**Hand-over note: visit to a garden-machinery chain**

They want a robotic lawn mower for owners who won't mow themselves. It works unattended inside a boundary wire and drives to the chain's existing dock. Volume: 20,000 a year.

- **Cut:** 220 mm wide. Height adjustable without tools, at least from 25 to 50 mm.
- **Running:** 40 minutes per charge at an average of 60 W, then ready again within an hour. At least 0.4 m/s on the level, and slopes of 20 degrees.
- **Dock (fixed):** charges a 21.6 V lithium pack with 25.2 V, 2.4 A. Its plug, 37 mm wide, enters the nose on the centreline, 127 mm above the lawn, and reaches 75 mm in. Its arm touches from above, 217 mm behind the nose and 218 mm above the lawn.
- **Size and mass:** within 750 x 600 x 300 mm, for the dock's roof. At most 12.5 kg, since one person carries it.
- **Obstacles:** it will meet trees and garden furniture at full speed. It must notice contact at the front and sides, and being lifted.
- **Safety:** IEC 60335-2-107. Blades at rest within 2 s of a stop or lift, and at least 130 mm inside the machine's outer edge.
- **Rough hands:** the stop control takes 200 N, any cover over the controls 50 N at its free edge, and anything the user turns 3 N m.
- **Environment:** outdoors from April to October, in sun, rain, wet clippings and fertiliser. IPX4.
- **Cost:** €330 ex works, without the dock.

The maker is a mid-sized garden-machinery firm. It has press and machine shops, sheet folding, welding, powder coating, plastics moulding and an assembly line. Regular suppliers do castings, forgings, extrusions, thermoforming, rubber, gears, springs, plating, motors and electronics.

**Design reasoning**

## What the lawn and the dock already decide

I measure x back from the nose, y from the centreline and z up from the lawn.

- **Slope.** At 12.5 kg and 20°, gravity pulls back with 42 N, and rolling at a tenth of the weight adds about 12 N. On wheels of 105 mm radius that is 54 × 0.105 = 5.7 N m, or 2.8 N m per driven wheel.
- **Shock.** I let one wheel take half the weight three times over: 12.5 × 9.81 / 2 × 3 = 184 N.
- **Energy.** 60 W for 40 minutes is 40 Wh. The dock's 25.2 V means six lithium-ion cells in series.
- **Height.** The dock's contact heights are fixed, so the body can't rise and sink with the cutting height.

## Choices that shape the machine

| Question | Chosen | Set aside |
|---|---|---|
| Steering | Two driven rear wheels at different speeds, two free casters | A steered front wheel: a third actuator and a linkage |
| Cutter | Disc with three pivoting blades | A rigid bar, 220 × 40 × 3 mm: it meets a stone with about 22 J. A 2.5 g blade brings 0.6 J and folds |
| Cutting height | Motor and disc move inside the body, by a hand knob | Raising the body: 25 mm of range against 4 mm of travel at the upper dock contact. A height motor: cost |
| Wheel gearing | Three spur stages | A worm of the same ratio at 50%: 0.077 × 61.7 × 0.5 = 2.4 N m, under the 2.8 needed |
| Sensing contact | The whole shell floats | A switch strip at the nose: blind at the sides and to lifting |

## Fitting a 220 mm cut between four wheels

The disc's axis is at x 275, the drive axle at x 466, and the casters swivel at x 132, y ±152. A caster sweeps about 76 mm round its swivel, which stands 209 mm from the disc's axis. That leaves 209 − 76 − 110 = 23 mm to the blade tips. The battery, at x 536, loads the driven wheels.

The boards and wheel motors sit in a chassis of two mouldings that meet at z 140. A 4 mm foam cord between them is squeezed to 2.7 mm. A separate front frame carries the casters and the lower dock contacts.

Each caster hangs on one bent 8 mm rod, which is cheaper than a fork. Its worst bend sees 184 × 40.6 / 50.3 = 149 MPa, and soft 304 yields from about 190.

## Turning 25 W into wheel torque

A 42 mm brushless motor gives 25 W at 3,100 rpm, or 0.077 N m. Stages of 13:52, 13:52 and 14:54 make 61.7:1. At 80% efficiency each wheel gets 3.8 N m rated, and I allow 5 N m peak.

At peak the last gear's teeth carry 5 / 0.027 = 185 N. A plastic pinion there would see about 185 / (10 × 1 × 0.35) = 53 MPa, so this pair is steel. The stage before carries 185 × 7 / 20.8 = 62 N, or 62 / (7.5 × 0.8 × 0.35) = 30 MPa, and is plastic; its life is to be tested.

The 12 mm axle runs in a 6001 and a 608 bearing. With the shock and a side force of 61 N at the tread, the bending moment at the 6001 is 184 × 37 + 61 × 105 = 13,200 N mm. At the output gear's keyway, the weakest section, about 9,000 N mm are left, or 9,000 / 80 = 113 MPa, against the same 190 for soft 303. One gearbox design serves both sides.

## Blades that must stop in two seconds

A 56 W motor drives the disc directly at 2,200 rpm, with 0.24 N m. The disc and blades have an inertia of about 0.0012 kg m², so stopping in 2 s takes 0.0012 × 230 / 2 = 0.14 N m on average. A relay that drops out shorts the motor's phases, which brakes without any supply.

The motor stands in a cup that slides in a slotted tower. A threaded drum with a lead of 112.5 mm lifts it, and 320° of the knob cover 20 to 60 mm. Two ball detents hold the setting, and a rubber bellows seals the cup to the chassis.

## A shell that feels, and a bar that stops

Four holders let the shell move 10 mm rearward, 5 mm forward and to each side, and 10 mm up. Rubber boots centre it, and magnets over Hall sensors report the movement.

The stop bar swings on long arms from the lid's hinge pin, so it sinks wherever it is pushed. It opens a switch in the loop that feeds the relay coils, then frees the lid. A second switch keeps the loop open until the lid is shut.

## Materials and processes at 20,000 a year

| Pieces | Material | Process, and what it asks |
|---|---|---|
| Skirt, covers, lid, stop bar | ASA, for sunlight | Moulded; 2.8 mm skin, 2.2 mm in the stop bar |
| Bumper | PP | Moulded; the cavity leaves forward |
| Chassis halves, front frame, battery cover, wheels | PP-GF30 | Moulded; draft, rounded roots |
| Gear housing and cover, motor cup, shell keepers | PA6-GF30 | Moulded; the gearbox's bearing seats bored afterwards |
| First gear, drum, shell holders, latch | Acetal | Moulded; two cores meet along the drum's threads |
| Second gear on its pinion | PA6 on 42CrMo4 | Moulded over the hobbed, hardened pinion |
| Output gear | C45 | Turned, hobbed, broached |
| Axle; caster rod | Stainless 303; 304 | Turned and milled; bent |
| Tyre | TPE | Moulded, stretched on |
| Bellows, boots | EPDM | Pressed, stripped off a core |
| Disc; blades | DC01, zinc plated; stainless 420 | Pressed; blanked, hardened, ground |
| Disc hub | Aluminium A380 | Die cast, seat broached |
| Dock contacts | Phosphor bronze, nickel plated | Wire bent; strip stamped |

Motors, cells, bearings, seals, switches and connectors are bought.

## Leads, assembly and service

The cutter's cable rises from its motor in one turn, which takes up the height travel. Leads between the chassis halves let the upper one stand 100 mm higher while plugged. Leads from the front frame and the shell use five sealed M8 sockets.

1. Build the gearboxes, casters, cutter and battery separately.
2. Fit the cutter, bellows and drives to the lower chassis, then the main board.
3. Plug in and screw on the upper chassis, then the front frame and casters.
4. Fit the battery, its cover, the disc and the wheels.
5. Set the shell on its holders, and close it with its shoulders and nose panel.

The battery comes out from below after four screws, with the electronics still closed. A blade needs one screw.

## Check against the brief

| Target | Verdict |
|---|---|
| 220 mm cut | Met: 2 × 110 mm |
| Height 25 to 50 mm | Met: 20 to 60 mm |
| 40 min at 60 W | Met with new cells: 6 × 3.6 × 2.5 = 54 Wh against 40. At 80% they still hold 43 Wh, a thin margin to be tested on aged cells. Cheaper 1.9 Ah cells of the same size would hold 6 × 3.6 × 1.9 = 41 Wh, and miss the target once they had lost 3% |
| Ready within an hour | To be tested. The cells take back a run's 40 / 21.6 = 1.85 Ah in 1.85 / 2.4 = 46 min, plus the taper at the end. From empty they need 2.5 / 2.4 = 63 min and the taper, so the controller must count the energy drawn and have the mower back in the dock by the time it has used 40 Wh, a function that isn't in the model yet |
| Dock | To be tested. The plug spreads the lower wires by about 0.7 mm a side, and the arm presses the upper leaf down by about 2 mm. But the wires touch the plug at about x 74 and it ends at 75, so their tips must move forward, or a mower that stops 2 mm short won't charge |
| 0.4 m/s on the level | Met at the pack's 21.6 V: 0.50 m/s. Nearly empty, at 18 V, it is about 0.41, and less as the studs sink in: to be tested |
| 20° slope | Torque met, 3.8 against 2.8 N m. Grip on wet grass to be tested |
| Size, mass | Size met: 655 × 535 × 266 mm. Mass 11.3 kg without the wheel brakes named below, which leaves them 12.5 − 11.3 = 1.2 kg: to be worked out with their design |
| Contact and lifting | To be tested. With a full pack the mower does about 0.58 m/s and brings ½ × 11.3 × 0.58² = 1.9 J; the boots take an estimated 0.8 J, the end stops the rest |
| Blades at rest in 2 s | To be tested |
| 130 mm to the edge | Met: 267.5 − 110 − 5 = 152 mm with the shell pushed aside |
| 200 N on the stop | To be tested. On one landing rib it makes about 4 MPa |
| 50 N on the cover | To be tested. Forced past its open stop, the lid levers 50 × 153 / 20 = 380 N onto its ribs and hinge, whose bracket may bend: thicker sheet, or screws nearer its ears, must be worked out before release |
| 3 N m on the knob | To be tested. The stop post takes 3 / 0.015 = 200 N |
| IPX4, IEC 60335-2-107 | To be tested |
| Sun, wet clippings, fertiliser | Not shown. The bumper and wheels need a UV-stabilised PP, and the disc's zinc a corrosion test with fertiliser; if it fails, the disc must be stainless |
| Boundary wire, way to the dock | To be tested, with the pickup coils on the three sensor boards |
| €330 | Not costed. The hand-set height, plastic early gears, common gearbox and bent caster rods serve it |

One need is missed, that a stopped mower stands still: wheels braked by shorted motors still creep on a steep slope. A stopped mower could so reach a child or the edge of a terrace, and each wheel motor therefore needs a spring-applied brake that closes when the stop loop opens, with its fit under the main board, its current and its cost still to be worked out. The model that follows doesn't have these brakes, and can't be released without them.

design.py (build123d, millimetres) builds the pieces and their assembly, and ends with product, the parts list, where each made piece names the folder of its shop programs. Its other words: bodies: what moves as one, the first standing still; joins: how the copies of a body hold; joints: a tree, each at 0 in the pose drawn; stops: copies that meet at the end of a range; couples: gears, screws, belts and cables; followers: pushed along until they touch; rolls: how it runs on the floor; springs: their two ends; cables: drawn only; order: each copy with the way it comes from, and how far; show: about six seconds of the product at work; along: threaded on before the wire is fixed; limbs: a latch, tab or flap that bends as part of its piece; yearly: how many are made in a year; spec: the ratings, loads, sizes and flows of such a product; drives: what moves each axis. Part 1 of 4:

FILE: design.py
"""Robotic lawn mower, 220 mm cut. x runs rearward from the nose, z up from the lawn."""

import functools
import math
from bisect import bisect
from itertools import accumulate

from build123d import *


# ---------------------------------------------------------------- axes
LENGTH, HALF_WIDTH = 655, 267.5
AXLE_X, WHEEL_R, WHEEL_Y, WHEEL_WIDTH = 466, 105, 190, 34  # WHEEL_Y: the wheel's inner face
SWIVEL_X, SWIVEL_Y, TRAIL, CASTER_R, CASTER_WIDTH = 132, 152, 25, 50, 46
CUTTER_X, CUT_R, PIVOT_R, BLADE_TURN = 275, 110, 80, -73
CUT_HEIGHT, CUT_LOW, CUT_HIGH = 30, 20, 60
LID_AXIS, LID_OPENS = (407, 244), 80  # x, z
STOP_TRAVEL, LATCH_AXIS = 2, (562, 214)  # the stop bar swings on the lid's pin, so that it sinks wherever it is pushed; x, z
BUMP, FLOAT, LIFT = 10, 5, 10  # the shell gives this much rearward, forward and to each side, and upward

# ---------------------------------------------------------------- screws for plastics: pilot, clearance hole, boss
PILOT = {2.9: 2.3, 3.5: 2.8, 4.2: 3.3, 4.8: 3.8}
CLEAR = {2.9: 3.3, 3.5: 3.9, 4.2: 4.6, 4.8: 5.3}
BOSS = {2.9: 6.5, 3.5: 7.5, 4.2: 9, 4.8: 10}

# ---------------------------------------------------------------- mouldings
ROOT, RIB_ROOT = 1.5, 1.2  # radius of the inside corners between walls, and at the foot of a rib or boss
SHUT_OFF = 4  # degrees that an edge leans where a mould's halves shut on each other

# ---------------------------------------------------------------- shell: outer form
NOSE_PLAN, TAIL_PLAN = (168, 2.3), (125, 2.7)  # depth and fullness of the rounded ends in plan
NOSE_ROWS = [(20, 1), (72, 5), (116, 11), (140, 15), (200, 32), (300, 80)]  # z, x of the nose
TAIL_ROWS = [(20, 658), (88, 654), (125, 649), (162, 639), (190, 628), (240, 604), (300, 573)]  # z, x of the tail
FLANK_ROWS = [(20, 269), (76, 266), (120, 259.5), (160, 251), (200, 240), (300, 208)]  # z, half width
ROOF_Y = (0, 135, 185, 235, 290)
ROOF_ROWS = [  # x, then the roof's height at each of ROOF_Y
    (-20, 118, 110, 104, 96, 82), (20, 148, 139, 133, 123, 106), (70, 177, 172, 161, 144, 120), (120, 200, 195, 182, 160, 128),
    (200, 229, 225, 203, 171, 130), (280, 250, 245, 217, 179, 130), (345, 261, 256, 228, 189, 138), (410, 266, 260, 244, 222, 188),
    (470, 264, 259, 250, 239, 218), (520, 255, 250, 243, 233, 213), (560, 242, 236, 228, 215, 193), (595, 221, 213, 204, 189, 167),
    (630, 191, 181, 171, 156, 134), (680, 137, 125, 115, 101, 81)]
EDGE_ROWS = [(0, 10), (90, 15), (300, 18), (400, 21), (480, 23), (560, 21), (620, 11), (680, 11)]  # x, blend of roof into wall
ARCH_X, ARCH_Z, ARCH_R = 482, 103, 104  # the flat face over each wheel
ARCH_Y, ARCH_LEAN = 266.6, 2  # its half width at the band, and its lean in degrees
BAND_Z, BAND_RISE, BAND_LEAN = 68, 0.028, 0.7  # the crease above the bottom band: height at the nose, and slope; the band's draft
BAND_TAIL = [(88, 0), (77, 5), (65, 14), (46, 32), (31, 55), (21, 78), (13, 105), (8, 129), (3, 167), (0.6, 215)]  # its plan: ahead of the tail, in from the side
HOOPS, HOOP_POINTS, HOOP_FOOT = 44, 21, (175, 480, 20)  # the skin's sections fan out from between these x, at this z

# ---------------------------------------------------------------- shell: panels, as outlines of the right side seen from above
SKIN, LEDGE, SEAM = 2.8, 3.3, 0.4  # wall; depth of the ledge under the panels; half a seam
HEM = [(166, 56), (470, 56), (570, 60), (LENGTH + 5, 66)]  # x, z of the skirt's lower edge
SHOULDER_EDGE = [(103, 216), (153, 233), (208, 235), (262, 235), (317, 234), (354, 235), (390, 235), (427, 231), (463, 232), (500, 231), (536, 227), (560, 220), (579, 211), (594, 195), (607, 171), (618, 146)]
SHOULDER_NOSE = [(52, 133), (60, 161), (77, 191), SHOULDER_EDGE[0]]
TRIM_LINE = [(90, 127), (150, 131), (220, 135), (300, 138), (380, 141), (450, 142), (505, 143)]
TRIM_HALF = 2.5
EDGE_HIGH = 2.4  # of each shoulder's outer edge, in the seam
SHOULDER_TAIL = [(552, 147), (590, 147), SHOULDER_EDGE[-1]]
NOSE_SEAM = [(92, 290), (93, 243), (95, 231), SHOULDER_EDGE[0]]
LID_FRONT, LID_GAP = 383, 4
LID_CORNER = [(537, 133), (552, 120), (560, 104)]
MOUTH = (52, 44, 134)  # the lower charging socket's mouth: half widths below and above, top
TOP_SOCKET = (180, 227, 26)  # the upper charging socket: from x, to x, half width
BUMPER_ROWS = [(50, 9, 265), (66, 0, 267.5), (90, 3, 266), (112, 8, 263), (126, 13, 259.5)]  # z, x of the nose, half width
BUMPER_SIDE = [(-20, 57, 0), (166, 55, 0), (159, 73, 40), (128, 122, 26), (-20, 115, 0)]  # x, z, corner radius
NOSE_HEM = 117.8  # z of the nose panel's lower edge at the front
PLINTH = [(548, 123, 3), (613, 86, 14)]  # x, y, corner radius
PLINTH_TOP = ((560, 236), (613, 224))  # x, z
STOP_PLAN, STOP_POCKET = [(560.8, 102, 3), (601, 78, 8)], [(559.8, 105.5, 3), (603.5, 80.5, 9)]
STOP_SIDE = [(550, 241, 0), (572, 245, 40), (589, 245, 3), (602, 227.5, 0)]  # x, z of the bar's top
STOP_END = ((69, 245), (104, 238))  # y, z of its bevelled ends
WELL = [(373, 139, 6), (415, 139, 10), (432, 126, 10), (525, 124, 40), (556.6, 92, 10)]  # the well under the lid
WELL_Z, STOP_FLOOR = 219, 189
LATCH_POCKET = [(554.8, 91, 1), (566, 91, 1)]  # opens the stop bar's pocket into the well
WELL_WINDOW = (414, 546, 60)  # from x, to x, half width
SPRUE_FLAT = 259.8  # z of the flat for the sprue, under the top cover
COVER_WINDOW = [(118, 62, 12), (175, 62, 10), (175, 112, 10), (325, 116, 12)]
SHOULDER_SCREWS = [(134, 200), (255, 214), (307, 216), (262, 158), (594, 170)]
COVER_SCREWS = [(108, 42), (200, 108), (350, 112)]
NOSE_SCREWS = [(33, 66), (33, -66), (68, 0)]
BUMPER_SCREWS, SHELF_Z = [(54, 148), (116, 214)], 109
TIE_LONG, TIE_ROOM = (16, 32), (22, 43)  # a rib ties each bumper pillar to the nose wall: its length; the circle that both take under the skirt's edge
TIE_TURN, TIE_Z, TIE_THICK = 170, 132, 1.7  # its direction; z of its far end
GRID = (618, 62, 70, 84)  # the grid under the rear grip: front x, half width, from z, to z
GRID_SCREW, GRID_CELLS = (629, 76, 144), (3, 8)
LABEL = [(117, 108), (130, 161)]  # y, z of the shallow recess in the tail
LABEL_DEEP = 0.8
GRIP_LIP, GRIP_RIBS = (611, 622, 94, 150), 18  # the curved lip inside the tail: x at its ends and middle, half width, lower edge; pitch of its ribs
SQUARE_CUPS, CLIP_TOWER = (SHOULDER_SCREWS[1], SHOULDER_SCREWS[3]), (275, 300, 196, 214)  # under each shoulder
BUMPER_CLIP, BUMPER_RIBS = (122, 6, 11), (72, 81, 90, 99, 108)  # inside the bumper: y, half width, depth; y
TAB_X, CLIP_X = 214, 421  # tabs and square clips inside the skirt's edge
HINGE_Y, HINGE_SCREW_Y, HINGE_SHEET, HINGE_HALF = 76, 65, 1.9, 7

# ---------------------------------------------------------------- shell holders
HOLDERS = [(68, 87, 99), (AXLE_X, 156, 178)]  # x, y, and the floor that each slides on
FOOT, FOOT_HIGH, SHAFT_D, SLIDER_WALL, PLAY, SLIDER_PLAY = 30, 4, 10, 2.5, 0.2, 0.4
SEAT_Z, SLEEVE_HIGH, KEEPER_SCREW = 24, 15, 29  # the shell's seat above that floor; its guide above the seat; the keeper's screws, sideways from the shaft
KEEPER_SCREWS = [[(0, -KEEPER_SCREW), (0, KEEPER_SCREW)], [(-KEEPER_SCREW, 0), (KEEPER_SCREW + BUMP - FLOAT, 0)]]  # front, rear
KEEPER_HOLE, KEEPER_CORNER, KEEPER_HALF, KEEPER_THICK = 13, 9.5, 22, 2.5  # the opening's half width and corner radius; the plate
BOOT_GROOVE, BOOT_LIP = (20, 2.6), (21.3, 5)  # radius, and height over the plate: the groove for the boot's bead, and the lip that keeps it in
BOOT_STRETCH, BOOT_HIGH = 1, 17

# ---------------------------------------------------------------- lid and stop bar
HINGE_PIN, HINGE_HIGH, EAR_Y = 4, 25, 72
STOP_HEM, STOP_WALL, STOP_NOTCH = 221, 2.2, 238
ARM_Y, ARM_HEM, ARM_STEP = (76.4, 85.4), 226, 570  # the stop bar's arms: from, to; their lower edge, and the x where it steps down to the bar's
ARM_TOP = [(400.5, 251, 5), (420, 251, 0), (535, 241, 0), (562, 234, 0)]
LID_REST, LID_SPRING = (528, EAR_Y, 238), (52.2, 69.6, 254)  # x, y, z of the lid's rests; y of the spring's legs, z of its pad
LID_RIBS, LID_TOE = (0, 36, EAR_Y), (556, 559.1, 229, 10)  # y; the toe that the latch holds down: from x, to x, top, half width
SPRING_EAR_Y, TOE_RIBS = 49.9, (47, 56, 65, 74)
LATCH_HALF, LATCH_CATCH, LATCH_TAIL, LATCH_THICK = 8, 1.6, 18, 4  # half width; how far it reaches over the toe; from its pin to the bar's pusher
STOP_SPRING, STOP_SWITCH, STOP_DRAIN = (582, 58), (589, 32, 208), (594, 69)
LATCH_SPRING = (LATCH_AXIS[0] + LATCH_TAIL, 0)
LID_SWITCH, PLUNGER_TOP, LID_PRESSES = (500, 102, WELL_Z), 18, 4  # the shut lid holds its switch in by this much

# ---------------------------------------------------------------- chassis
WALL, RIM_Z, FLOOR_Z, KEEL_Z, DECK_Z, SPINE_Z, HOOD_DRAFT = 3, 140, 104, 90, 178, 212, 0.8
TUB = [(120, 114, 12), (208, 116, 30), (277, 147, 30), (578, 146, 16), (578, 64, 12), (596, 50, 12)]
NOSE_BOX, WING = (88, 54, 70), (424, 508, 66, 182.3, 62)  # front x, half width, bottom; from x, to x, from y, to y, bottom
WING_CREASE, WING_TIP_Z, WING_BLEND = 150, 69, 5  # each wing's floor rises outward from this y
RIM = [(NOSE_BOX[0], NOSE_BOX[1], 7), (TUB[0][0], NOSE_BOX[1], 8), *TUB[:3], (WING[0], 146.5, 8), (WING[0], WING[3], 7), (WING[1], WING[3], 7), (WING[1], 146.5, 8), *TUB[3:]]
KEEL = [(146, 50, 4), (168, 56, 30), (238, 96, 40), (382, 96, 14), (404, 74, 30), (414, 57, 16), (434, 53, 6)]
RAMPS = ((374, 88), (574, 86), (98, 143))  # x where each ramp starts and its z at the drive housing; from y, to y
RIDGE_R, RAMP_RECESS = 18, (543, 560, 108, 138)
KEEL_BOSS, KEEL_HOLE = (368, 0), (319, 83)  # a raised ring; a blind hole
RIM_BOLTS = [(106, 86, 180), (168, 129, 90), (213, 134, 100), (302, 163, 90), (410, 163, 90), (522, 163, 90), (595, 78, 0)]  # x, y, the way that the lug points
LUG, GROOVE = 3, (-0.5, 3.5, 5)  # lug thickness; the seal's groove: from, to outside the wall, depth
SPINE = [(180, 30, 10), (215, 72, 30), (548, 72, 12)]
FRONT_DECK = (183, 210, 156)  # the low front of the upper chassis: x where it starts and ends rising, z
BAY_X, BAY, BAY_Z = 536, (30.5, 35.3), 130  # battery bay: middle, half sizes, roof
BATTERY_COVER = [(496, 48, 6), (511, 54, 24), (528, 84, 30), (561, 94, 6), (561, 60, 6), (587, 48, 8)]
BATTERY_COVER_Z, BATTERY_SCREWS = 80, [(489, 36), (569.5, 76)]
BOARD_Z, BOARD_POSTS, MAIN_BOARD = 146, [(430, 55), (552, 28)], (422, 566, 63)
SENSOR_BOARDS = [(144, 88, FRONT_DECK[2]), (144, -88, FRONT_DECK[2]), (574, 0, DECK_Z)]  # x, y, the deck above
SENSOR_BOARD, SENSOR_SCREW, SENSOR_DROP, HALL_X = (34, 40), (-11, 15), 6, 10
LIFT_MAGNET = (30, 3)  # wide, so that a bump hardly changes its field
LIFT_MAGNETS = [(x + HALL_X - (BUMP - FLOAT) / 2, y, deck + 4) for x, y, deck in SENSOR_BOARDS]  # 50 mT at rest, 42 in a full bump, 28 with the shell raised by one side; the boards trip at 34
FLOOR_SOCKET, DECK_SOCKET, REAR_SOCKET = (150, 72), (128, 22), (105, 160)  # sealed sockets for the leads from outside: x, y; x, y; y, z
BAY_SOCKET, CHIMNEY = (BAY_X, 66), (4.6, 43.5)  # the pack's socket, under the battery cover; half width and reach of the way for its leads
FOAM, FOAM_GAP = 3, 2  # gaskets of the battery cover and the window: free, and squeezed
CABLE_CLIPS = [(215, 96), (300, 122), (372, 122)]
FRAME_Z, FRAME_LIP = 126, 113
FRAME = [(39, 100, 10), (52, 124, 10), (98, 124, 6), (117, 168, 10), (145, 168, 10), (196, 128, 3), (196, 118, 3), (118, 116.5, 12), (118, 56.5, 3), (80, 56.5, 0)]
HOOD, CONTACT_SCREW = (42, 80, 43, 141), (49, 32.5, 127)  # the lower socket: from x, to x, half width, top; x, y, z of a contact's eye
TOP_CONTACT_X, HOOD_HOLE, CONTACT_TURN = 190.5, (72, 34), 22
INSERT, INSERT_LONG, INSERT_FLANGE = 6.3, (8, 14), (9, 1)  # brass inserts, so that no contact is clamped on plastic: diameter; lower and upper one; diameter and thickness

# ---------------------------------------------------------------- control panel
DISPLAY_X, DISPLAY, KEYS_X, KEYS_Y = 494, (26, 64), 529, (-40, -20, 0, 20, 40)
PANEL_BOARD, PANEL_Z, PANEL_SCREWS = (473, 543, 62), 198, [(479, 56), (537, 56), (515.5, 30), (515.5, 0)]
VENT = (DISPLAY_X, 47)  # over the buzzer
DISPLAY_PINS = ((13, 8), (-13, 4))  # x and count of its signal pins and its backlight's: unlike, so that it fits one way only

# ---------------------------------------------------------------- wheel drive, along the axle from the gear cover's inner face
DRIVE_Y, HOUSING_DEPTH, HOUSING = 134.3, 42.7, (-36, 36, -32, 59)
STAGES = [(0.6, 13, 52), (0.8, 13, 52), (1, 14, 54)]  # module, teeth of the pinion and of the wheel
SHIFT, BACKLASH = 0.3, 0.1
CENTRES = [m * (a + b) / 2 for m, a, b in STAGES]
SHAFT_WAYS = (107, -3, -153)  # from the axle to the second shaft, on to the first, on to the motor
HOUSING_SCREWS, MOUNT_SCREW = [(-29, -25), (29, -25), (29, 52), (-29, 52)], 17
WHEEL_MOTOR, MOTOR_PCD = (42, 62), 25  # 42 mm brushless motor: diameter, length; its four M3 holes
AXLE_D, GEAR_SEAT, WHEEL_FLATS, HUB_LONG, LEAD_IN = 12, 10, 8.4, 17, 0.4
HUB_HEX, HUB_GROOVE, HUB_BOSS = 17.46, (8, 5, 8), (25.5, 12.5)  # the wheel's steel hub: across flats; radius, from, to; the plastic round it
WHEEL_WASHER = (8.4, 23, 4)  # DIN 6340; the thread runs out under it
WING_DRAFT, DRIVE_GASKET = 0.6, (25, 2, 1.6, 8)  # half width, free, squeezed, diameter of the bosses that stop the squeeze
RATIO = math.prod(b / a for _, a, b in STAGES)

# ---------------------------------------------------------------- wheels
TREAD_R, RIM_R, TYRE_WALL_R, RIBS = 97.5, 93, 81, 18
TYRE_STRETCH, TYRE_LIP = 1, 1.5
STUDS = [(-6.5, 22, 29, True), (-2.2, 3, 11, False), (2.2, 26, 34, False), (6.5, 11, 18, True)]  # angle in its group, from, to across the tyre, pointed
ROD_D, ROD_BEND, ROD_TOP, ROD_KNEE, ROD_OFFSET, ROD_END = 8, 12, 161, 104, 32, 23.5
BUSH_Z, CAP_D, ROD_THREADS = (123, 147), 37, (12, 11.5)
CAP_SEAT, CASTER_SEAT = 2.8, (21.9, 4.85, 12)  # depth of the cap's seat; bore for a 608 bearing, from, to
CAP_GROOVE = (38.1, CASTER_WIDTH / 2 - CAP_SEAT, CASTER_WIDTH / 2 - CAP_SEAT + 1.5)  # diameter, from, to

# ---------------------------------------------------------------- cutter, as drawn at CUT_HEIGHT
DISC_R, DISC_SHEET, DISC_Z, DISC_CONE, SEAT_RISE = 90, 1.2, 26, (21, 43, 15), 4.8
SEAT_CENTRE, SEAT_R = 90, 41.5
BLADE, BLADE_FOLDS = (35, 18, 0.6), 111  # it folds in under the disc, until it meets the slope of its seat
CUP_Z, CUP_D, CUTTER_MOTOR, CUTTER_PCD = (58, 160), 66.5, (57, 66), 42
BELLOWS_WELL, TOWER_Z = (126, 114), (106, 186)
BELLOWS_FLANGE, BELLOWS_RING, RING_PCD = 53, (123, 96, 1.2), 114  # radius; outside, hole, thickness; its six screws
BELLOWS_LIP, BELLOWS_PLATE = (30, 2, 1.6), (70, 24.4, 1.2)  # inner radius, free, squeezed; outside, hole, thickness
JAW_Z, JAW_HALF, LEAD, THREAD_THICK = 140, 7.5, 112.5, 4
DRUM_Z, DRUM_R, GEAR_Z = (117, 192), 43, 186
HEIGHT_MODULE, HEIGHT_TEETH = 2, (60, 46, 24)  # drum, idler, knob
IDLER_X = CUTTER_X + HEIGHT_MODULE * (HEIGHT_TEETH[0] + HEIGHT_TEETH[1]) / 2
KNOB_X = IDLER_X + HEIGHT_MODULE * (HEIGHT_TEETH[1] + HEIGHT_TEETH[2]) / 2
KNOB_D, KNOB_TOP, KNOB_NOTCHES, DETENT_R = 48, 228, 18, 22
KNOB_SEAT, NOTCH = (9.6, 7.4), (2.6, 1.7)  # diameter, and across its flats; half width and depth
KNOB_PER_MM = 360 / LEAD * HEIGHT_TEETH[0] / HEIGHT_TEETH[2]
KNOB_RANGE = [(CUT_HEIGHT - CUT_HIGH) * KNOB_PER_MM, (CUT_HEIGHT - CUT_LOW) * KNOB_PER_MM]
CELL_PITCH, WHEEL_TURN = 19.5, 7.5

# ---------------------------------------------------------------- connectors
CONNECTORS = {  # length, width, height of the socket, and of the plug in it; Molex Micro-Fit 3.0 for power, JST XH for signals
    "motor": (15.6, 7.4, 9.9, 16.4), "battery": (9.6, 7.4, 9.9, 16.4), "dock": (12.6, 4.4, 9.9, 16.4),
    "sensor": (17.4, 5.8, 7, 10), "panel": (27.4, 5.8, 7, 10), "bump": (9.9, 5.8, 7, 10)}
SOCKETS = {  # on the main board: x, y, turn, kind
    "left motor": (467.3, -36, 0, "motor"), "right motor": (467.3, 36, 0, "motor"), "cutter": (431, 24, 90, "motor"), "battery": (518, 0, 90, "battery"), "dock": (429, -28, 90, "dock"),
    "left sensor": (512, -57, 0, "sensor"), "right sensor": (512, 57, 0, "sensor"), "rear sensor": (540, 48, 90, "sensor"), "panel": (540, -46, 90, "panel")}
SOCKET_HOLE, WALL_SOCKET, WALL_PLUG = 8.3, (7, 9), (11, 14)  # M8 connectors: the socket inward and outward from the wall's inner face; the angled plug's height and reach
SOCKET_GROOVE = 0.8  # in the socket's flange, for an O-ring 8 x 1
SENSOR_SOCKET_X, PANEL_SOCKET_AT = (-1.5, -11), (497, -46)  # to the main board, and to the bump sensor or stop switch; under the panel board


# ================================================================ features
def mirrored(points):
    """Both sides of a list of places on the right side."""
    return [*points, *[(p[0], -p[1], *p[2:]) for p in points[::-1] if p[1]]]


def rect(x0, x1, y0, y1, r=0):
    return [(x0, y0, r), (x1, y0, r), (x1, y1, r), (x0, y1, r)]


def polar(r, angle, at=(0, 0)):
    return (at[0] + r * math.cos(math.radians(angle)), at[1] + r * math.sin(math.radians(angle)))


def lean(height, angle):
    return abs(height) * math.tan(math.radians(angle))


def grown(points, grow):
    """The corners of a closed outline moved outward, each with the angle that it turns through."""
    ps = [Vector(p[0], p[1]) for p in points]
    hand = math.copysign(1, sum(a.cross(b).Z for a, b in zip(ps, ps[1:] + ps[:1])))
    out = []
    for a, p, b in zip(ps[-1:] + ps, ps, ps[1:] + ps[:1]):
        u, v = (p - a).normalized(), (b - p).normalized()
        out.append((p + Vector(u.Y + v.Y, -u.X - v.X) * (hand * grow / (1 + u.dot(v))), hand * math.atan2(u.cross(v).Z, u.dot(v))))
    return out


def offset_outline(points, grow):
    """Corners (x, y, radius) moved outward."""
    return [(p.X, p.Y, max(old[2] + math.copysign(1, turn) * grow, 0.4) if len(old) > 2 and old[2] else 0) for (p, turn), old in zip(grown(points, grow), points)]


def rounded(points, z=0, grow=0):
    """A closed outline through corners (x, y, radius)."""
    corners, radii, edges, ends = grown(points, grow), [r for _, _, r in offset_outline(points, grow)], [], []
    for k, (p, turn) in enumerate(corners):
        u, v = (corners[k - 1][0] - p).normalized(), (corners[(k + 1) % len(corners)][0] - p).normalized()
        r = radii[k]
        p, back = p + Vector(0, 0, z), r * abs(math.tan(turn / 2))
        ends.append((p + u * back, p + (u + v).normalized() * (r / math.cos(turn / 2) - r) if r else p, p + v * back))
    for arc, following in zip(ends, ends[1:] + ends[:1]):
        if (arc[0] - arc[2]).length > 1e-6:
            edges.append(Edge.make_three_point_arc(*arc))
        edges.append(Edge.make_line(arc[2], following[0]))
    return Wire(edges)


def flowing(runs, grow=0, corner=0):
    """A closed outline of smooth runs, each beginning where the one before ends."""
    ps = [p for p, _ in grown([p for run in runs for p in run[:-1]], grow)]
    starts = [0, *accumulate(len(run) - 1 for run in runs)]
    parts = [(ps + ps[:1])[a:b + 1] for a, b in zip(starts, starts[1:])]
    edges = [Edge.make_spline(part) if len(part) > 2 else Edge.make_line(*part) for part in parts]
    if not corner:
        return Wire(edges)
    cut = [e.trim(min(corner / e.length, 0.3), 1 - min(corner / e.length, 0.3)) for e in edges]
    return Wire([e for a, b, part in zip(cut, cut[1:] + cut[:1], parts) for e in (a, Edge.make_bezier(a @ 1, part[-1], b @ 0))])


def across(run):
    return [(x, -y) for x, y in run[::-1]]


def column(wire, z0=40, z1=300):
    return Solid.extrude(Face(wire).translate((0, 0, z0)), (0, 0, z1 - z0))


def prism(points, z0, z1, draft=0, grow=0):
    """An outline carried from z0 to z1, and narrowing on the way by its draft."""
    if not draft:
        return column(rounded(points, 0, grow), z0, z1)
    return Solid.make_loft([rounded(points, z0, grow), rounded(points, z1, grow - lean(z1 - z0, draft))], ruled=True)


def sideways(points, half=400, draft=0, grow=0):
    """A side view (x, z, radius) carried across from y = -half to half."""
    return prism(points, -half, half, draft, grow).rotate(Axis.X, 90)


def peg(d, z0, z1, draft=0, at=(0, 0)):
    """A round post, d across at z0, narrowing toward z1 by its draft."""
    plane = Plane((at[0], at[1], z0), (1, 0, 0), (0, 0, z1 - z0))
    return Solid.make_cone(d / 2, d / 2 - lean(z1 - z0, draft), abs(z1 - z0), plane) if draft else Solid.make_cylinder(d / 2, abs(z1 - z0), plane)


def sideways_peg(d, y0, y1, at):
    return Solid.make_cylinder(d / 2, abs(y1 - y0), Plane((at[0], min(y0, y1), at[1]), z_dir=(0, 1, 0)))


def fin(side_view, y, thick):
    """A hanging rib or ear at y, of that thickness at its lowest point, and thicker above by its draft."""
    low, high = min(p[1] for p in side_view) - 1, max(p[1] for p in side_view) + 1
    return sideways(side_view) & prism(rect(-100, 800, y - thick / 2, y + thick / 2), low, high, -0.55)


def spun(profile):
    """A section (r, z, radius) turned about z."""
    return Solid.revolve(Face(rounded(profile)).rotate(Axis.X, 90), 360, Axis.Z)


class Pad(BasePartObject):
    def __init__(self, points, z0, z1, draft=0, grow=0, mode=Mode.ADD):
        super().__init__(prism(points, z0, z1, draft, grow), mode=mode)


class Post(BasePartObject):
    def __init__(self, d, z0, z1, draft=0, mode=Mode.ADD):
        super().__init__(peg(d, z0, z1, draft), mode=mode)


class Bore(BasePartObject):
    def __init__(self, d, z0, z1, draft=0):
        super().__init__(peg(d, z0, z1, draft), mode=Mode.SUBTRACT)


def pilot(screw, mouth, floor, at=(0, 0)):
    """The hole in which a screw for plastics forms its thread."""
    return peg(PILOT[screw] + 0.1, mouth, floor, 0.55, at)


class Pilot(BasePartObject):
    def __init__(self, screw, mouth, floor):
        super().__init__(pilot(screw, mouth, floor), mode=Mode.SUBTRACT)


class Pocket(BasePartObject):
    def __init__(self, points, z0, z1, draft=0, grow=0):
        super().__init__(prism(points, z0, z1, draft, grow), mode=Mode.SUBTRACT)


class Turned(BasePartObject):
    def __init__(self, profile, mode=Mode.ADD):
        super().__init__(spun(profile), mode=mode)


def spots(places):
    return Locations(*[(p[0], p[1]) for p in places])


def corners_of(shape, way, among=None):
    """The sharp edges of a solid: its inside corners (1) or its outside ones (-1)."""
    normals, found = {}, ShapeList()
    for face in shape.faces():
        for edge in filter(among, face.edges()):
            normal = face.normal_at(edge @ 0.5)
            other = normals.setdefault(edge, normal)
            if way * math.atan2(other.cross(normal).dot(edge % 0.5), other.dot(normal)) > math.radians(50):
                found.append(edge)
    return found


def roots(shape, *floors):
    """The inside corners that lie on a floor or ceiling at one of these heights, or start from it."""
    return corners_of(shape, 1, lambda edge: any(abs(end.Z - z) < 0.001 for end in edge.vertices() for z in floors))


def eased(room, r, low=0, high=300):
    """A room with its sharp edges between two heights rounded, so that it leaves round inside corners."""
    return room.solid().fillet(r, [edge for edge in corners_of(room, -1) if low < (edge @ 0.5).Z < high])


def rooted(feature, z):
    """A hanging rib or turret with a round root, on a patch of its ceiling at z."""
    low, high = feature.bounding_box().min, feature.bounding_box().max
    body = prism(rect(low.X - 3, high.X + 3, low.Y - 3, high.Y + 3), z, z + 1).fuse(feature).clean()
    return body.fillet(RIB_ROOT, roots(body, z))


def no_tighter(points, r):
    """An outline whose round corners have this radius at least."""
    return [(x, y, old and max(old, r)) for x, y, old in points]


def radius_of(edge, at=(0, 0)):
    return math.dist(tuple(edge @ 0.5)[:2], at)


# ================================================================ the shell's skin
def curve(rows, column=1):
    """A smooth curve through one column of a table."""
    xs, ys = [r[0] for r in rows], [r[column] for r in rows]
    steps = [b - a for a, b in zip(xs, xs[1:])]
    rates = [(b - a) / h for a, b, h in zip(ys, ys[1:], steps)]
    slopes = [rates[0], *((p * k + q * h) / (h + k) for p, q, h, k in zip(rates, rates[1:], steps, steps[1:])), rates[-1]]

    def at(x):
        k = min(max(bisect(xs, x) - 1, 0), len(steps) - 1)
        t, h = (x - xs[k]) / steps[k], steps[k]
        if not 0 <= t <= 1:
            return ys[k] + rates[k] * t * h
        return (1 + 2 * t) * (1 - t) ** 2 * ys[k] + t * (1 - t) ** 2 * h * slopes[k] + t * t * (3 - 2 * t) * ys[k + 1] + t * t * (t - 1) * h * slopes[k + 1]
    return at


nose_x, tail_x, flank_y, edge_blend = (curve(rows) for rows in (NOSE_ROWS, TAIL_ROWS, FLANK_ROWS, EDGE_ROWS))
roof_lines = [curve(ROOF_ROWS, k + 1) for k in range(len(ROOF_Y))]


def blend(a, b, size):
    """The larger of two sizes, with the corner between them rounded off."""
    h = max(2 * size - abs(a - b), 0) / (2 * size)
    return max(a, b) + h ** 3 * size / 3


def roof_z(x, y):
    rows = [(at, line(x)) for at, line in zip(ROOF_Y, roof_lines)]
    (_, crown), (edge, low) = rows[:2]
    return curve([*[(edge * f, crown - (crown - low) * f * f) for f in (-0.8, 0, 0.8)], *rows[1:]])(abs(y))


def arch_y(z):
    return ARCH_Y - (z - BAND_Z) * math.tan(math.radians(ARCH_LEAN))


def wall_gap(x, y, z):
    """How far a point lies outside the nose, flanks and tail."""
    inward = ARCH_R - math.hypot(x - ARCH_X, blend(z - ARCH_Z, 0, 20))
    half = blend(flank_y(z), arch_y(z) - blend(-0.36 * inward, -4, 4), 5)
    (depth, n), over = (NOSE_PLAN, nose_x(z) + NOSE_PLAN[0] - x) if x < LENGTH / 2 else (TAIL_PLAN, x - tail_x(z) + TAIL_PLAN[0])
    u, v = max(over, 0) / depth, abs(y) / half + 1e-9
    full = (u ** n + v ** n) ** (1 / n)
    return (full - 1) / math.hypot((u / full) ** (n - 1) / depth, (v / full) ** (n - 1) / half)


def skin_gap(x, y, z):
    """How far a point lies outside the skin: the roof, blended into the walls."""
    return blend(wall_gap(x, y, z), 0.8 * (z - roof_z(x, y)), edge_blend(x))


def on_skin(start, way, far=420):
    """Where a line from a point inside leaves the skin."""
    near = 0
    for _ in range(20):
        mid = (near + far) / 2
        near, far = (mid, far) if skin_gap(*(s + w * mid for s, w in zip(start, way))) < 0 else (near, mid)
    return tuple(s + w * near for s, w in zip(start, way))


def skin_z(x, y):
    return on_skin((x, y, BAND_Z), (0, 0, 1))[2]


def evenly(place, start, end, count, fine=48):
    """Values between start and end that space the places evenly along their curve."""
    turns = [start + (end - start) * k / fine for k in range(fine + 1)]
    points = [place(t) for t in turns]
    run = [0, *accumulate(math.dist(a, b) for a, b in zip(points, points[1:]))]
    turn_at = curve(list(zip(run, turns)))
    return [turn_at(run[-1] * k / count) for k in range(count + 1)]


@functools.cache
def hoops():
    """Each section's points from the right foot up to the crown, with the way in that gives one millimetre of depth."""
    front, rear, low = HOOP_FOOT
    crown = lambda t: on_skin((LENGTH / 2, 0, 60), (-math.cos(t), 0, math.sin(t)))
    sections = []
    for k, turn in enumerate(evenly(crown, 0, math.pi, HOOPS)):
        foot = Vector(front + (rear - front) * k / HOOPS, 0, low)
        up = (Vector(crown(turn)) - foot).normalized()
        place = lambda t: on_skin(tuple(foot), (up.X * math.sin(t), math.cos(t), up.Z * math.sin(t)))
        section = []
        for t in evenly(place, 0, math.pi / 2, HOOP_POINTS, 24):
            p = Vector(place(t))
            normal = Vector(*(skin_gap(*(p + d)) - skin_gap(*(p - d)) for d in (Vector(2, 0, 0), Vector(0, 2, 0), Vector(0, 0, 2)))).normalized()
            flat = up * normal.dot(up) + Vector(0, normal.Y, 0)
            section.append((p, flat / -flat.dot(flat)))
        sections.append(section)
    return sections


@functools.cache
def lofted(depth):
    wires = []
    for section in hoops():
        right = [p + inward * depth for p, inward in section]
        points = right + [Vector(p.X, -p.Y, p.Z) for p in right[-2::-1]]
        wires.append(Wire([Edge.make_spline(points, parameters=list(range(len(points)))), Edge.make_line(points[-1], points[0])]))
    return Solid.make_loft(wires)


def waterline(z, nose, half, tail=None):
    """The shell's plan at one height. Without a tail it is the nose alone, shut by a straight back."""
    def end(right, ways=None):
        return Edge.make_spline([*right, *[(p[0], -p[1], z) for p in right[-2::-1]]], ways)
    depth, n = NOSE_PLAN
    turns = [math.radians(t) for t in (0, 4, 12, 22, 33, 45, 57, 68, 78, 90)]
    front = end([(nose + depth * (1 - math.sin(t) ** (2 / n)), half * max(math.cos(t), 0) ** (2 / n), z) for t in turns], [(-1, 0, 0), (1, 0, 0)] if tail else None)
    tighter = 1 - (HALF_WIDTH - half) / 130  # an inner line turns a smaller corner
    back = end([*[(tail - x * tighter, half - y * tighter, z) for x, y in BAND_TAIL], (tail, 0, z)]) if tail else Edge.make_line((nose + 260, half, z), (nose + 260, -half, z))
    return Wire([front, Edge.make_line(front @ 0, back @ 0), back, Edge.make_line(back @ 1, front @ 1)])


def band_in(z, depth):
    """How far the band's outer or inner face stands in from its foot."""
    return depth + (0.9 if depth else 0) + (z - HEM[0][1]) * lean(1, BAND_LEAN)


@functools.cache
def hull(depth):
    """The skin with its flat wheel arches and its bottom band, as a solid, at a depth under the outside."""
    crease = sideways([(-50, BAND_Z - 50 * BAND_RISE), (750, BAND_Z + 750 * BAND_RISE), (750, 300), (-50, 300)])
    flats = prism([(side * (arch_y(z) - depth), z) for side, z in ((-1, 40), (1, 40), (1, 310), (-1, 310))], -60, 760).transform_shape(Plane.YZ.reverse_transform)
    band = Solid.make_loft([waterline(z, 2 + band_in(z, depth), HALF_WIDTH - band_in(z, depth), LENGTH + 0.6 - band_in(z, depth)) for z in (40, 100)], ruled=True)
    return (lofted(depth) & (crease & flats)).fuse(band.cut(crease))


def beside(line, by):
    return [(x, y + by) for x, y in line]


trim_y = curve(TRIM_LINE)
SHOULDER_INSIDE = [SHOULDER_NOSE[0], (70, 130.5), *beside(TRIM_LINE, TRIM_HALF), *SHOULDER_TAIL]
LID_SIDE = [(LID_FRONT, trim_y(LID_FRONT) - TRIM_HALF), *beside(TRIM_LINE[-2:], -TRIM_HALF), *LID_CORNER]
COVER_SIDE = [*beside(TRIM_LINE[:4], -TRIM_HALF), (LID_FRONT - LID_GAP, trim_y(LID_FRONT) - TRIM_HALF)]


def joined(right):
    """The runs of an outline that is the same on both sides, from those of the right side."""
    left = [across(run) for run in right[::-1]]
    return [*right, [right[-1][-1], left[0][0]], *left, [left[-1][-1], right[0][0]]]


def seat_z(x, y):
    """Where a cover's boss stands on the skirt."""
    return round(skin_z(x, y)) - 17


def mouth():
    below, above, top = MOUTH
    return prism([(-below - 12, 66), (below + 12, 66), (above, top, 5), (-above, top, 5)], -80, 30).transform_shape(Plane.YZ.reverse_transform)


def under_hem():
    """All that lies below the skirt's edge, with the bumper's notch."""
    notch = [(p.X, p.Y, old[2] and old[2] + 1) for (p, _), old in zip(grown(BUMPER_SIDE, 1), BUMPER_SIDE)]
    return sideways([(-100, NOSE_HEM), (20, NOSE_HEM), notch[3], notch[2], (notch[1][0], HEM[0][1]), *[(x, z, 600) for x, z in HEM[1:-1]], HEM[-1], (760, HEM[-1][1]), (760, 0), (-100, 0)]).fuse(mouth())


def under_skirt():
    """The same, but for the pillars and their ties, which reach down to the bumper's shelves."""
    return under_hem().cut(*[peg(d, SHELF_Z - 3, 140, at=at) for p, d in zip(BUMPER_SCREWS, TIE_ROOM) for at in mirrored([p])])


def pillar_ties():
    """Ribs that rise from the foot of each pillar to the nose wall, and carry a bump into it."""
    edge, foot = BOSS[4.2] / 2, SHELF_Z + 1
    ribs = [fin([(edge - 1, foot), (edge + 1, foot), (long, TIE_Z), (long, 170), (edge - 1, 170)], 0, TIE_THICK) for long in TIE_LONG]
    return [rib.rotate(Axis.Z, side * TIE_TURN).translate((x, side * y, 0)) for rib, (x, y) in zip(ribs, BUMPER_SCREWS) for side in (1, -1)]


def plinth(depth):
    (x0, z0), (x1, z1) = PLINTH_TOP
    top = lambda x: z0 + (z1 - z0) * (x - x0) / (x1 - x0) - depth
    return prism(mirrored(PLINTH), 170, 250, 3, 2.8 - depth) & sideways([(530, 160), (640, 160), (640, top(640)), (530, top(530))])


def label_recess():
    """Its upper edge runs out along the pull."""
    (y0, z0), (y1, z1) = LABEL
    edge = [on_skin((LENGTH / 2, (y1 + 6) * k / 4, z1), (1, 0, 0))[:2] for k in range(-4, 5)]
    kept = Solid.extrude(Face(flowing([edge, [edge[-1], (560, y1 + 6)], [(560, y1 + 6), (560, -y1 - 6)], [(560, -y1 - 6), edge[0]]])).translate((0, 0, z1 + 5)), (lean(20, 1), 0, -20))
    outline = prism([(-y0, z0, 4), (y0, z0, 4), (y1 + 1, z1 + 4), (-y1 - 1, z1 + 4)], 600, 680).transform_shape(Plane.YZ.reverse_transform)
    return outline.cut(kept).cut(lofted(LABEL_DEEP))


def grip_ribs():
    """The lip that the fingers find under the tail, with its ribs."""
    ends, middle, half, low = GRIP_LIP
    r = (half ** 2 + (middle - ends) ** 2) / (2 * (middle - ends))
    centre = (middle - r, 0)
    lip = peg(2 * r + 1.6, low, 230, -0.55, centre).cut(peg(2 * r - 1.6, low - 1, 231, 0.55, centre)) & prism(rect(600, 640, -half, half), low, 230)
    sides = [fin([(ends - 2, 230), (ends - 1, low), (642, 76), (670, 76), (670, 230)], side * half, 1.4) for side in (1, -1)]
    return [lip, *sides, *[fin([(centre[0] + math.sqrt(r ** 2 - y ** 2), z) for z in (230, low + 2)] + [(660, low + 2), (660, 230)], y, 1.2) for y in range(-3 * GRIP_RIBS, 4 * GRIP_RIBS, GRIP_RIBS)]]


def collar(plan, low, floor):
    """A hanging box, open from below as far as its floor."""
    return prism(plan, low, 275, -1).cut(prism(plan, low - 1, floor, 1, -1.8))


@functools.cache
def skirt_bodies():
    """The skirt's outer body, and the room under it."""
    tip = TRIM_LINE[-1]
    panels = joined([[(-30, 290), NOSE_SEAM[0]], NOSE_SEAM, SHOULDER_EDGE, [*SHOULDER_TAIL[::-1], (tip[0], tip[1] + TRIM_HALF)], [(tip[0], tip[1] + TRIM_HALF), LID_SIDE[2]], LID_SIDE[2:]])
    tip_back = [(tip[0] + 22, tip[1] + 3.4), (tip[0] + 22, tip[1] - 6)]
    ledge = joined([[(-30, 290), NOSE_SEAM[0]], NOSE_SEAM, SHOULDER_EDGE, [*SHOULDER_TAIL[::-1], tip_back[0]], tip_back, [tip_back[1], *LID_CORNER]])
    screws = [*mirrored(SHOULDER_SCREWS), *mirrored(COVER_SCREWS), *NOSE_SCREWS]
    holders, pillars, (*magnets, rear_magnet) = mirrored(HOLDERS), mirrored(BUMPER_SCREWS), LIFT_MAGNETS
    window = prism(mirrored(COVER_WINDOW), 100, 300).cut(*[peg(23, 30, 310, at=p) for p in mirrored(COVER_SCREWS)])
    cups = [peg(11, seat_z(*p), 275, -1, p).fuse(peg(CLEAR[4.2], seat_z(*p) - 5, seat_z(*p) + 1, at=p)) for p in screws]
    sleeves = [peg(20, z + SEAT_Z + 3, 275, -1, (x, y)).cut(peg(14.6, z + SEAT_Z + 2, z + SEAT_Z + SLEEVE_HIGH, 1, (x, y))).fuse(peg(SHAFT_D + 2 * PLAY, z + SEAT_Z - 1, z + SEAT_Z + 20, at=(x, y))) for x, y, z in holders]
    magnet_d, magnet_high = LIFT_MAGNET
    cores = [peg(4.4, SHELF_Z + 14, 200, -0.7, p) for p in pillars] + [peg(magnet_d, z + magnet_high + 2.6, 230, -0.7, (x, y)) for x, y, z in magnets]
    x0, x1, half = WELL_WINDOW
    wells = [eased(prism(mirrored(WELL), WELL_Z, 280, -1.5), SKIN / 2, high=WELL_Z + 1), prism(rect(x0, x1, -half, half, 14), 200, 230), eased(prism(mirrored(STOP_POCKET), STOP_FLOOR, 260, -0.7), SKIN / 2, high=STOP_FLOOR + 1)]
    wells += [prism(mirrored(LATCH_POCKET), STOP_FLOOR, 260, -0.7), peg(8.3, WELL_Z - 5, WELL_Z + 1, at=LID_SWITCH), *[peg(5, STOP_FLOOR - 5, STOP_FLOOR + 1, at=p) for p in mirrored([STOP_DRAIN])]]
    hinges = [peg(4.5, z - 5, z + 1, at=(x, side * y)) for x, y, z in ((LID_AXIS[0], HINGE_SCREW_Y, WELL_Z), (LATCH_AXIS[0], HINGE_SCREW_Y, STOP_FLOOR)) for side in (1, -1)]
    outer = hull(0).fuse(plinth(0)).cut(column(flowing(panels, SEAM), 100).cut(lofted(LEDGE)))
    wells += [prism(rect(350, 380, -100, 100), SPRUE_FLAT, 280)]
    outer = outer.cut(window, *cups, *sleeves, *cores, *wells, *hinges).cut(label_recess())
    rests = [peg(5, STOP_FLOOR - 1, STOP_FLOOR + 6, 2, p) for p in mirrored([STOP_SPRING, LATCH_SPRING])] + [peg(4.5, WELL_Z - 1, LID_REST[2], 1, p) for p in mirrored([LID_REST])]
    landing = sideways([(550, STOP_FLOOR - 2), (620, STOP_FLOOR - 2), *[swung((x, STOP_HEM), LID_AXIS, -STOP_TRAVEL) for x in (620, 550)]])
    rests += [prism(rect(ARM_STEP + 2, 605, side * ARM_Y[0], side * (ARM_Y[0] + 2.4)), STOP_FLOOR - 1, STOP_HEM, 0.6) & landing for side in (1, -1)]  # the pressed bar lands on these
    rests += [prism(rect(ARM_STEP + 2, LATCH_SPRING[0] + 2, side * (LATCH_HALF + 0.3), side * (LATCH_HALF + 2.5)), STOP_FLOOR - 1, LATCH_AXIS[1], 0.6) for side in (1, -1)]  # guide the latch
    toe_z = lambda y: swung((LID_FRONT + SEAM + 0.2, skin_z(LID_FRONT, y) - SKIN), LID_AXIS, LID_OPENS)[1]
    rests += [prism(rect(WELL[0][0] - 1, LID_AXIS[0] - HINGE_HALF - 0.5, side * y - 1, side * y + 1), WELL_Z - 1, toe_z(y - 1), 0.6) for y in TOE_RIBS for side in (1, -1)]  # the open lid's front edge lands on these
    switch_z = STOP_SWITCH[2]
    rests += [peg(24.2, STOP_FLOOR - 1, switch_z, 1, STOP_SWITCH)]  # the stop switch's pedestal
    outer = outer.fuse(*rests).cut(under_skirt(), peg(8.3, switch_z - 5, switch_z + 1, at=STOP_SWITCH))

    square = mirrored(SQUARE_CUPS)
    hung = [peg(15.6, seat_z(*p) - 2.6, 275, -1, p) for p in screws if p not in square] + [peg(25, z + SEAT_Z, 275, -1, (x, y)) for x, y, z in holders]
    hung += [collar(rect(x - 8, x + 8, y - 8, y + 8, 2), seat_z(x, y) - 5.6, seat_z(x, y) - 2.6) for x, y in square]
    x0, x1, y0, y1 = CLIP_TOWER
    hung += [collar(rect(x0, x1, side * y0, side * y1, 3), seat_z(x0, y1) - 4, 274) for side in (1, -1)] + grip_ribs()
    hung += [peg(BOSS[4.2], SHELF_Z, 200, -0.7, p).cut(pilot(4.2, SHELF_Z - 1, SHELF_Z + 15, p)) for p in pillars]
    hung += [peg(magnet_d + 5, z, top, -0.7, (x, y)).cut(peg(magnet_d + 0.2, z - 1, z + magnet_high, at=(x, y))) for (x, y, z), top in (*[(p, 230) for p in magnets], (rear_magnet, STOP_FLOOR - 1))]
    hung += [peg(BOSS[4.2], z, 200, -0.7, (x, y)).cut(pilot(4.2, z - 1, z + 36, (x, y))) for x, y, z in mirrored([GRID_SCREW])]
    hung += [prism(mirrored(pocket), STOP_FLOOR - SKIN, 261, -0.7, SKIN) for pocket in (STOP_POCKET, LATCH_POCKET)]
    under_ledge = eased(lofted(LEDGE + SKIN).cut(prism(mirrored(WELL), WELL_Z - SKIN, 281, -1.5, SKIN)), SKIN / 2, WELL_Z)
    room = hull(SKIN).fuse(plinth(SKIN)).cut(column(flowing(ledge, SEAM + SKIN), 99).cut(under_ledge))
    ties = pillar_ties()
    room = room.cut(*hung, *ties).fuse(peg(19, STOP_FLOOR - 5, switch_z - SKIN, 1, STOP_SWITCH)).solid()
    posts = [*holders, *pillars, *magnets, *mirrored(COVER_SCREWS), *mirrored(SHOULDER_SCREWS[:1]), NOSE_SCREWS[2]]  # these meet the skin in a round root
    at_root = lambda edge: any(radius_of(edge, p[:2]) < 20 for p in posts) or any(tie.is_inside(edge @ 0.5, 0.01) for tie in ties)
    return outer, room.fillet(SKIN / 2, [edge for edge in corners_of(room, -1) if edge.geom_type == GeomType.BSPLINE and at_root(edge)])


def make_skirt():
    outer, room = skirt_bodies()
    with BuildPart() as skirt:
        add(outer, clean=False)
        add(room, clean=False, mode=Mode.SUBTRACT)
    return skirt.part


def panel_bodies(outline, screws=(), hung=(), holes=(), land=None):
    """A cover: the skin inside an outline, and the room under it, less the bosses that hang there."""
    outer = lofted(0) & column(outline, 100)
    bosses = [peg(8.4, seat_z(*p), 275, -0.7, p).cut(pilot(4.2, seat_z(*p) - 1, seat_z(*p) + 11.5, p)) for p in screws]
    return outer.cut(*holes) if holes else outer, (lofted(SKIN).fuse(land) if land else lofted(SKIN)).cut(*bosses, *hung)


def panel(bodies):
    with BuildPart() as cover:
        add(bodies[0], clean=False)
        add(bodies[1], clean=False, mode=Mode.SUBTRACT)
    return cover.part


SHOULDER_OUTSIDE = [*SHOULDER_EDGE[::-1], *SHOULDER_NOSE[-2::-1]]

@functools.cache
def shoulder_land():
    """All that lies under a shoulder's outer edge. It ends the steep wall in a level land, on which the mould parts."""
    edge = Edge.make_spline(SHOULDER_OUTSIDE)
    low = [(p.X, skin_z(p.X, p.Y) - EDGE_HIGH) for p in (edge @ (k / 24) for k in range(25))]
    (x1, z1), (x0, z0) = low[0], low[-1]
    line = [(x1 + 40, z1 - 20), *low, (x0 - 40, z0)]
    return column(flowing([line, [line[-1], (x0 - 40, 70)], [(x0 - 40, 70), (x1 + 40, 70)], [(x1 + 40, 70), line[0]]]), -280, -90).rotate(Axis.X, 90)


@functools.cache
def shoulder_bodies():
    return panel_bodies(flowing([SHOULDER_INSIDE[:3], SHOULDER_INSIDE[2:-3], SHOULDER_INSIDE[-4:], SHOULDER_OUTSIDE], -SEAM, 4), SHOULDER_SCREWS, land=shoulder_land())


def make_right_shoulder():
    return panel(shoulder_bodies())


def make_left_shoulder():
    return mirror(make_right_shoulder(), Plane.XZ)


@functools.cache
def trim_bodies():
    half, draft = TRIM_HALF - 0.15, lean(15, 1)
    sections = [Wire.make_polygon([(x, y + side * (half - way * draft), skin_z(x, y) + way * 15) for side, way in ((-1, -1), (1, -1), (1, 1), (-1, 1))]) for x, y in TRIM_LINE]
    return lofted(0) & Solid.make_loft(sections), lofted(LEDGE - 0.04)


def make_right_trim():
    return panel(trim_bodies())


def make_left_trim():
    return mirror(make_right_trim(), Plane.XZ)


@functools.cache
def top_cover_bodies():
    x0, x1, half = TOP_SOCKET
    socket = rect(x0, x1, -half, half, 8)
    return panel_bodies(flowing(joined([COVER_SIDE]), -SEAM, 2), mirrored(COVER_SCREWS), [prism(socket, SPINE_Z + 5, 280, -5, 2.4)], [prism(socket, SPINE_Z, 279, -5, -0.4)])


def make_top_cover():
    return panel(top_cover_bodies())


@functools.cache
def nose_bodies():
    runs = joined([[(-30, 290), NOSE_SEAM[0]], NOSE_SEAM, SHOULDER_NOSE[::-1], SHOULDER_INSIDE[:3]])
    outer, room = panel_bodies(flowing(runs, -SEAM), NOSE_SCREWS)
    return outer.cut(under_hem()), room


def make_nose_panel():
    return panel(nose_bodies())


@functools.cache
def bumper_bodies():
    def form(depth):
        lines = [waterline(z, nose + depth, half - depth) for z, nose, half in BUMPER_ROWS]
        return Solid.make_loft(lines[:2], ruled=True).fuse(Solid.make_loft(lines[1:]))
    shelves = []
    for x, y in mirrored(BUMPER_SCREWS):
        way, taper = math.copysign(1, y), lambda at: lean(1, 0.6) * (at - x)
        wedge = sideways([(at, SHELF_Z - 1.3 + side * (1.27 - taper(at))) for at, side in ((-10, 1), (x + 8, 1), (x + 8, -1), (-10, -1))])
        plate = prism([(-5, y - way * 14), (x + 7, y - way * 8, 2), (x + 7, way * 280), (-5, way * 280)], 90, 120)
        shelves.append((plate & wedge).cut(prism(rect(x - CLEAR[4.2] / 2, x + 20, y - CLEAR[4.2] / 2, y + CLEAR[4.2] / 2, 2.2), 80, 130)))
    depth, n = NOSE_PLAN
    face_x = lambda y: SKIN + depth * (1 - (1 - (y / HALF_WIDTH) ** n) ** (1 / n))
    rib = lambda y0, y1, z0, z1, deep: prism(rect(y0, y1, z0, z1), face_x(abs(y0 + y1) / 2) + deep, -10, -0.6).transform_shape(Plane.YZ.reverse_transform)
    y, half, deep = BUMPER_CLIP
    ribs = [rib(side * at - 0.7, side * at + 0.7, 72, 104, deep) for side in (1, -1) for at in BUMPER_RIBS]
    ribs += [rib(side * y - half, side * y + half, 59, 74, deep + 3).cut(prism(rect(side * y - half + 1.5, side * y + half - 1.5, 50, 72.5), 60, -11, 0.6).transform_shape(Plane.YZ.reverse_transform)) for side in (1, -1)]
    return form(0) & sideways(BUMPER_SIDE), form(SKIN).cut(*shelves, *ribs)


def make_bumper():
    return panel(bumper_bodies())


def swung(point, about, angle):
    """A point (x, z) turned about a hinge along y; a positive angle lifts what lies behind the hinge."""
    dx, dz = point[0] - about[0], point[1] - about[1]
    return polar(math.hypot(dx, dz), math.degrees(math.atan2(dz, dx)) + angle, about)


def pusher(z):
    """A cross of hanging ribs, which bears on a switch."""
    return [prism(rect(-u, u, -v, v), z, 275, -0.55) for u, v in ((5, 0.6), (0.6, 4))]


def toe_room():
    """The room over the lid's toe, in which the latch's nose lies."""
    x, _, z, half = LID_TOE
    return sideways([(x, z), (x + 60, z), (x + 60, STOP_NOTCH + 0.6), (x, STOP_NOTCH)], half + 1)


@functools.cache
def lid_bodies():
    x, z = LID_AXIS
    ear = [(x - 14, 275), (x - 6, z - 6, 5), (x + 6, z - 6, 5), (x + 30, 275)]
    ears = [fin(ear, y, 2.4).cut(sideways_peg(HINGE_PIN + 0.2, -100, 100, LID_AXIS)) for y in (EAR_Y, SPRING_EAR_Y, -EAR_Y)]  # the spring lies between the first two
    rests = [peg(4, LID_REST[2], 275, -1, p) for p in mirrored([LID_REST])]
    ribs = [fin([(x + 8, 275), (x + 12, 251), (470, 248, 200), (545, 238.5), (549, 275)], y, 1.5) for _, y in mirrored([(0, y) for y in LID_RIBS])]
    ribs += [prism(rect(LID_REST[0] - 0.75, LID_REST[0] + 0.75, -LID_REST[1], LID_REST[1]), LID_REST[2] + 1, 275, -0.55)]
    ribs += [prism(rect(x + 22.8, x + 24.4, LID_SPRING[0] - 3, LID_SPRING[0] + 4), LID_SPRING[2], 275, -1)]
    ribs += [part.translate(LID_SWITCH[:2]) for part in pusher(LID_SWITCH[2] + PLUNGER_TOP - LID_PRESSES)]
    root, tip, top, half = LID_TOE
    toe = sideways([(root - 3, 275), (root - 2.2, top - 3), (tip - 2.2, top - 3), (tip, top - 0.8), (tip, 275)]) & prism(rect(540, 570, -half, half), top - 4, 276, -0.55)
    stay = fin([(root - 16, 275), (root - 14, 239), (root - 2, top - 2), (root - 1, 275)], 0, 1.5)
    return panel_bodies(flowing(joined([LID_SIDE[:3], LID_SIDE[2:]]), -SEAM - 0.2, 2), hung=[*ears, *rests, *ribs, toe.cut(toe_room()), stay])


def make_lid():
    return panel(lid_bodies())


def stop_form(depth):
    """The stop bar's outside, or the room at a depth inside it."""
    (y0, z0), (y1, z1) = STOP_END
    end = lambda y: z0 + (z1 - z0) * (y - y0) / (y1 - y0)
    side = sideways([*no_tighter(STOP_SIDE, depth + 1.5), (602, 200), (550, 200)], 150, grow=-depth)
    ends = prism([(-120, 200), (120, 200), (120, end(120)), (0, end(0)), (-120, end(120))], 540, 620, grow=-depth).transform_shape(Plane.YZ.reverse_transform)
    return prism(mirrored(no_tighter(STOP_PLAN, depth + 1.5)), STOP_HEM - depth, 250, 0.6, -depth) & side & ends


def leg_slot(half=100):
    """The slot by which the latch's pin ends the stop bar's rise."""
    (x0, z0), (x1, z1) = LATCH_AXIS, swung(LATCH_AXIS, LID_AXIS, STOP_TRAVEL)
    r, play = HINGE_PIN / 2, 0.3
    slot = sideways(rect(-r - play, r + play, -r, math.hypot(x1 - x0, z1 - z0) + r + 0.1, r + 0.1), half)
    return slot.rotate(Axis.Y, math.degrees(math.atan2(x1 - x0, z1 - z0))).translate((x0, 0, z0))


def stop_arm(side):
    """An arm of the stop bar, open from below, with the leg that hangs from its inner wall."""
    (x, z), (inner, outer), front = LATCH_AXIS, ARM_Y, ARM_TOP[0][0] - 0.5
    side_view, plan = [(front, ARM_HEM - 5), *ARM_TOP, (x, ARM_HEM - 5)], rect(front - 5, x + 5, side * inner, side * outer)
    arm = sideways(side_view) & prism(plan, ARM_HEM, 255, 0.55)
    room = sideways(side_view, grow=-2) & prism(plan, ARM_HEM, 255, 0.55, -STOP_WALL)
    leg = sideways([(x - 6.2, ARM_HEM), (x - 5.5, z - 6, 4), (x + 5.5, z - 6, 4), (ARM_STEP, ARM_HEM)]) & prism(rect(500, 600, side * inner, side * (inner + STOP_WALL)), ARM_HEM, z - 7, 0.55)
    return arm.cut(eased(room, STOP_WALL / 2, ARM_HEM + 1)).fuse(leg)


def under_arms():
    """The room under the stop bar's front, which clears the latch's bracket."""
    return prism(rect(300, ARM_STEP, -200, 200), ARM_HEM, STOP_HEM - 1, -SHUT_OFF)


def latch_notch():
    """The latch's nose reaches through it."""
    return prism(rect(555, 564, -LATCH_HALF - 0.8, LATCH_HALF + 0.8), STOP_NOTCH, ARM_HEM - 1, -SHUT_OFF)


def make_stop_bar():
    inside = stop_form(STOP_WALL / 2).fuse(prism(rect(550, 600, -90, 90), 170, STOP_HEM))
    with BuildPart() as stop:
        add(stop_form(0))
        add(eased(stop_form(STOP_WALL), STOP_WALL / 2, STOP_HEM), mode=Mode.SUBTRACT)
        ribs = [prism(rect(550, 610, side * ARM_Y[0], side * (ARM_Y[0] + STOP_WALL)), STOP_HEM, 250, -0.55, -0.1) for side in (1, -1)]
        pegs = [peg(4, 232, 250, -1, p) for p in mirrored([STOP_SPRING])]
        latch_pusher = fin([(LATCH_SPRING[0] - 4, 250), (LATCH_SPRING[0] - 2, LATCH_AXIS[1] + LATCH_THICK / 2, 1.9), (LATCH_SPRING[0] + 2, LATCH_AXIS[1] + LATCH_THICK / 2, 1.9), (LATCH_SPRING[0] + 12, 250)], 0, 1.6)
        add([part & inside for part in (*ribs, *pegs, latch_pusher, *[part.translate(STOP_SWITCH[:2]) for part in pusher(STOP_SWITCH[2] + PLUNGER_TOP)])])
        add(under_arms(), mode=Mode.SUBTRACT)
        add([stop_arm(side) for side in (1, -1)])
        fillet([edge for edge in corners_of(stop.part, 1).filter_by(Axis.Y) if abs((edge @ 0.5).Z - ARM_TOP[-1][1]) < 1], STOP_WALL / 2)  # where the arms meet the bar
        add(latch_notch(), mode=Mode.SUBTRACT)
        add([sideways_peg(HINGE_PIN + 0.3, -100, 100, LID_AXIS), leg_slot()], mode=Mode.SUBTRACT)
    return stop.part
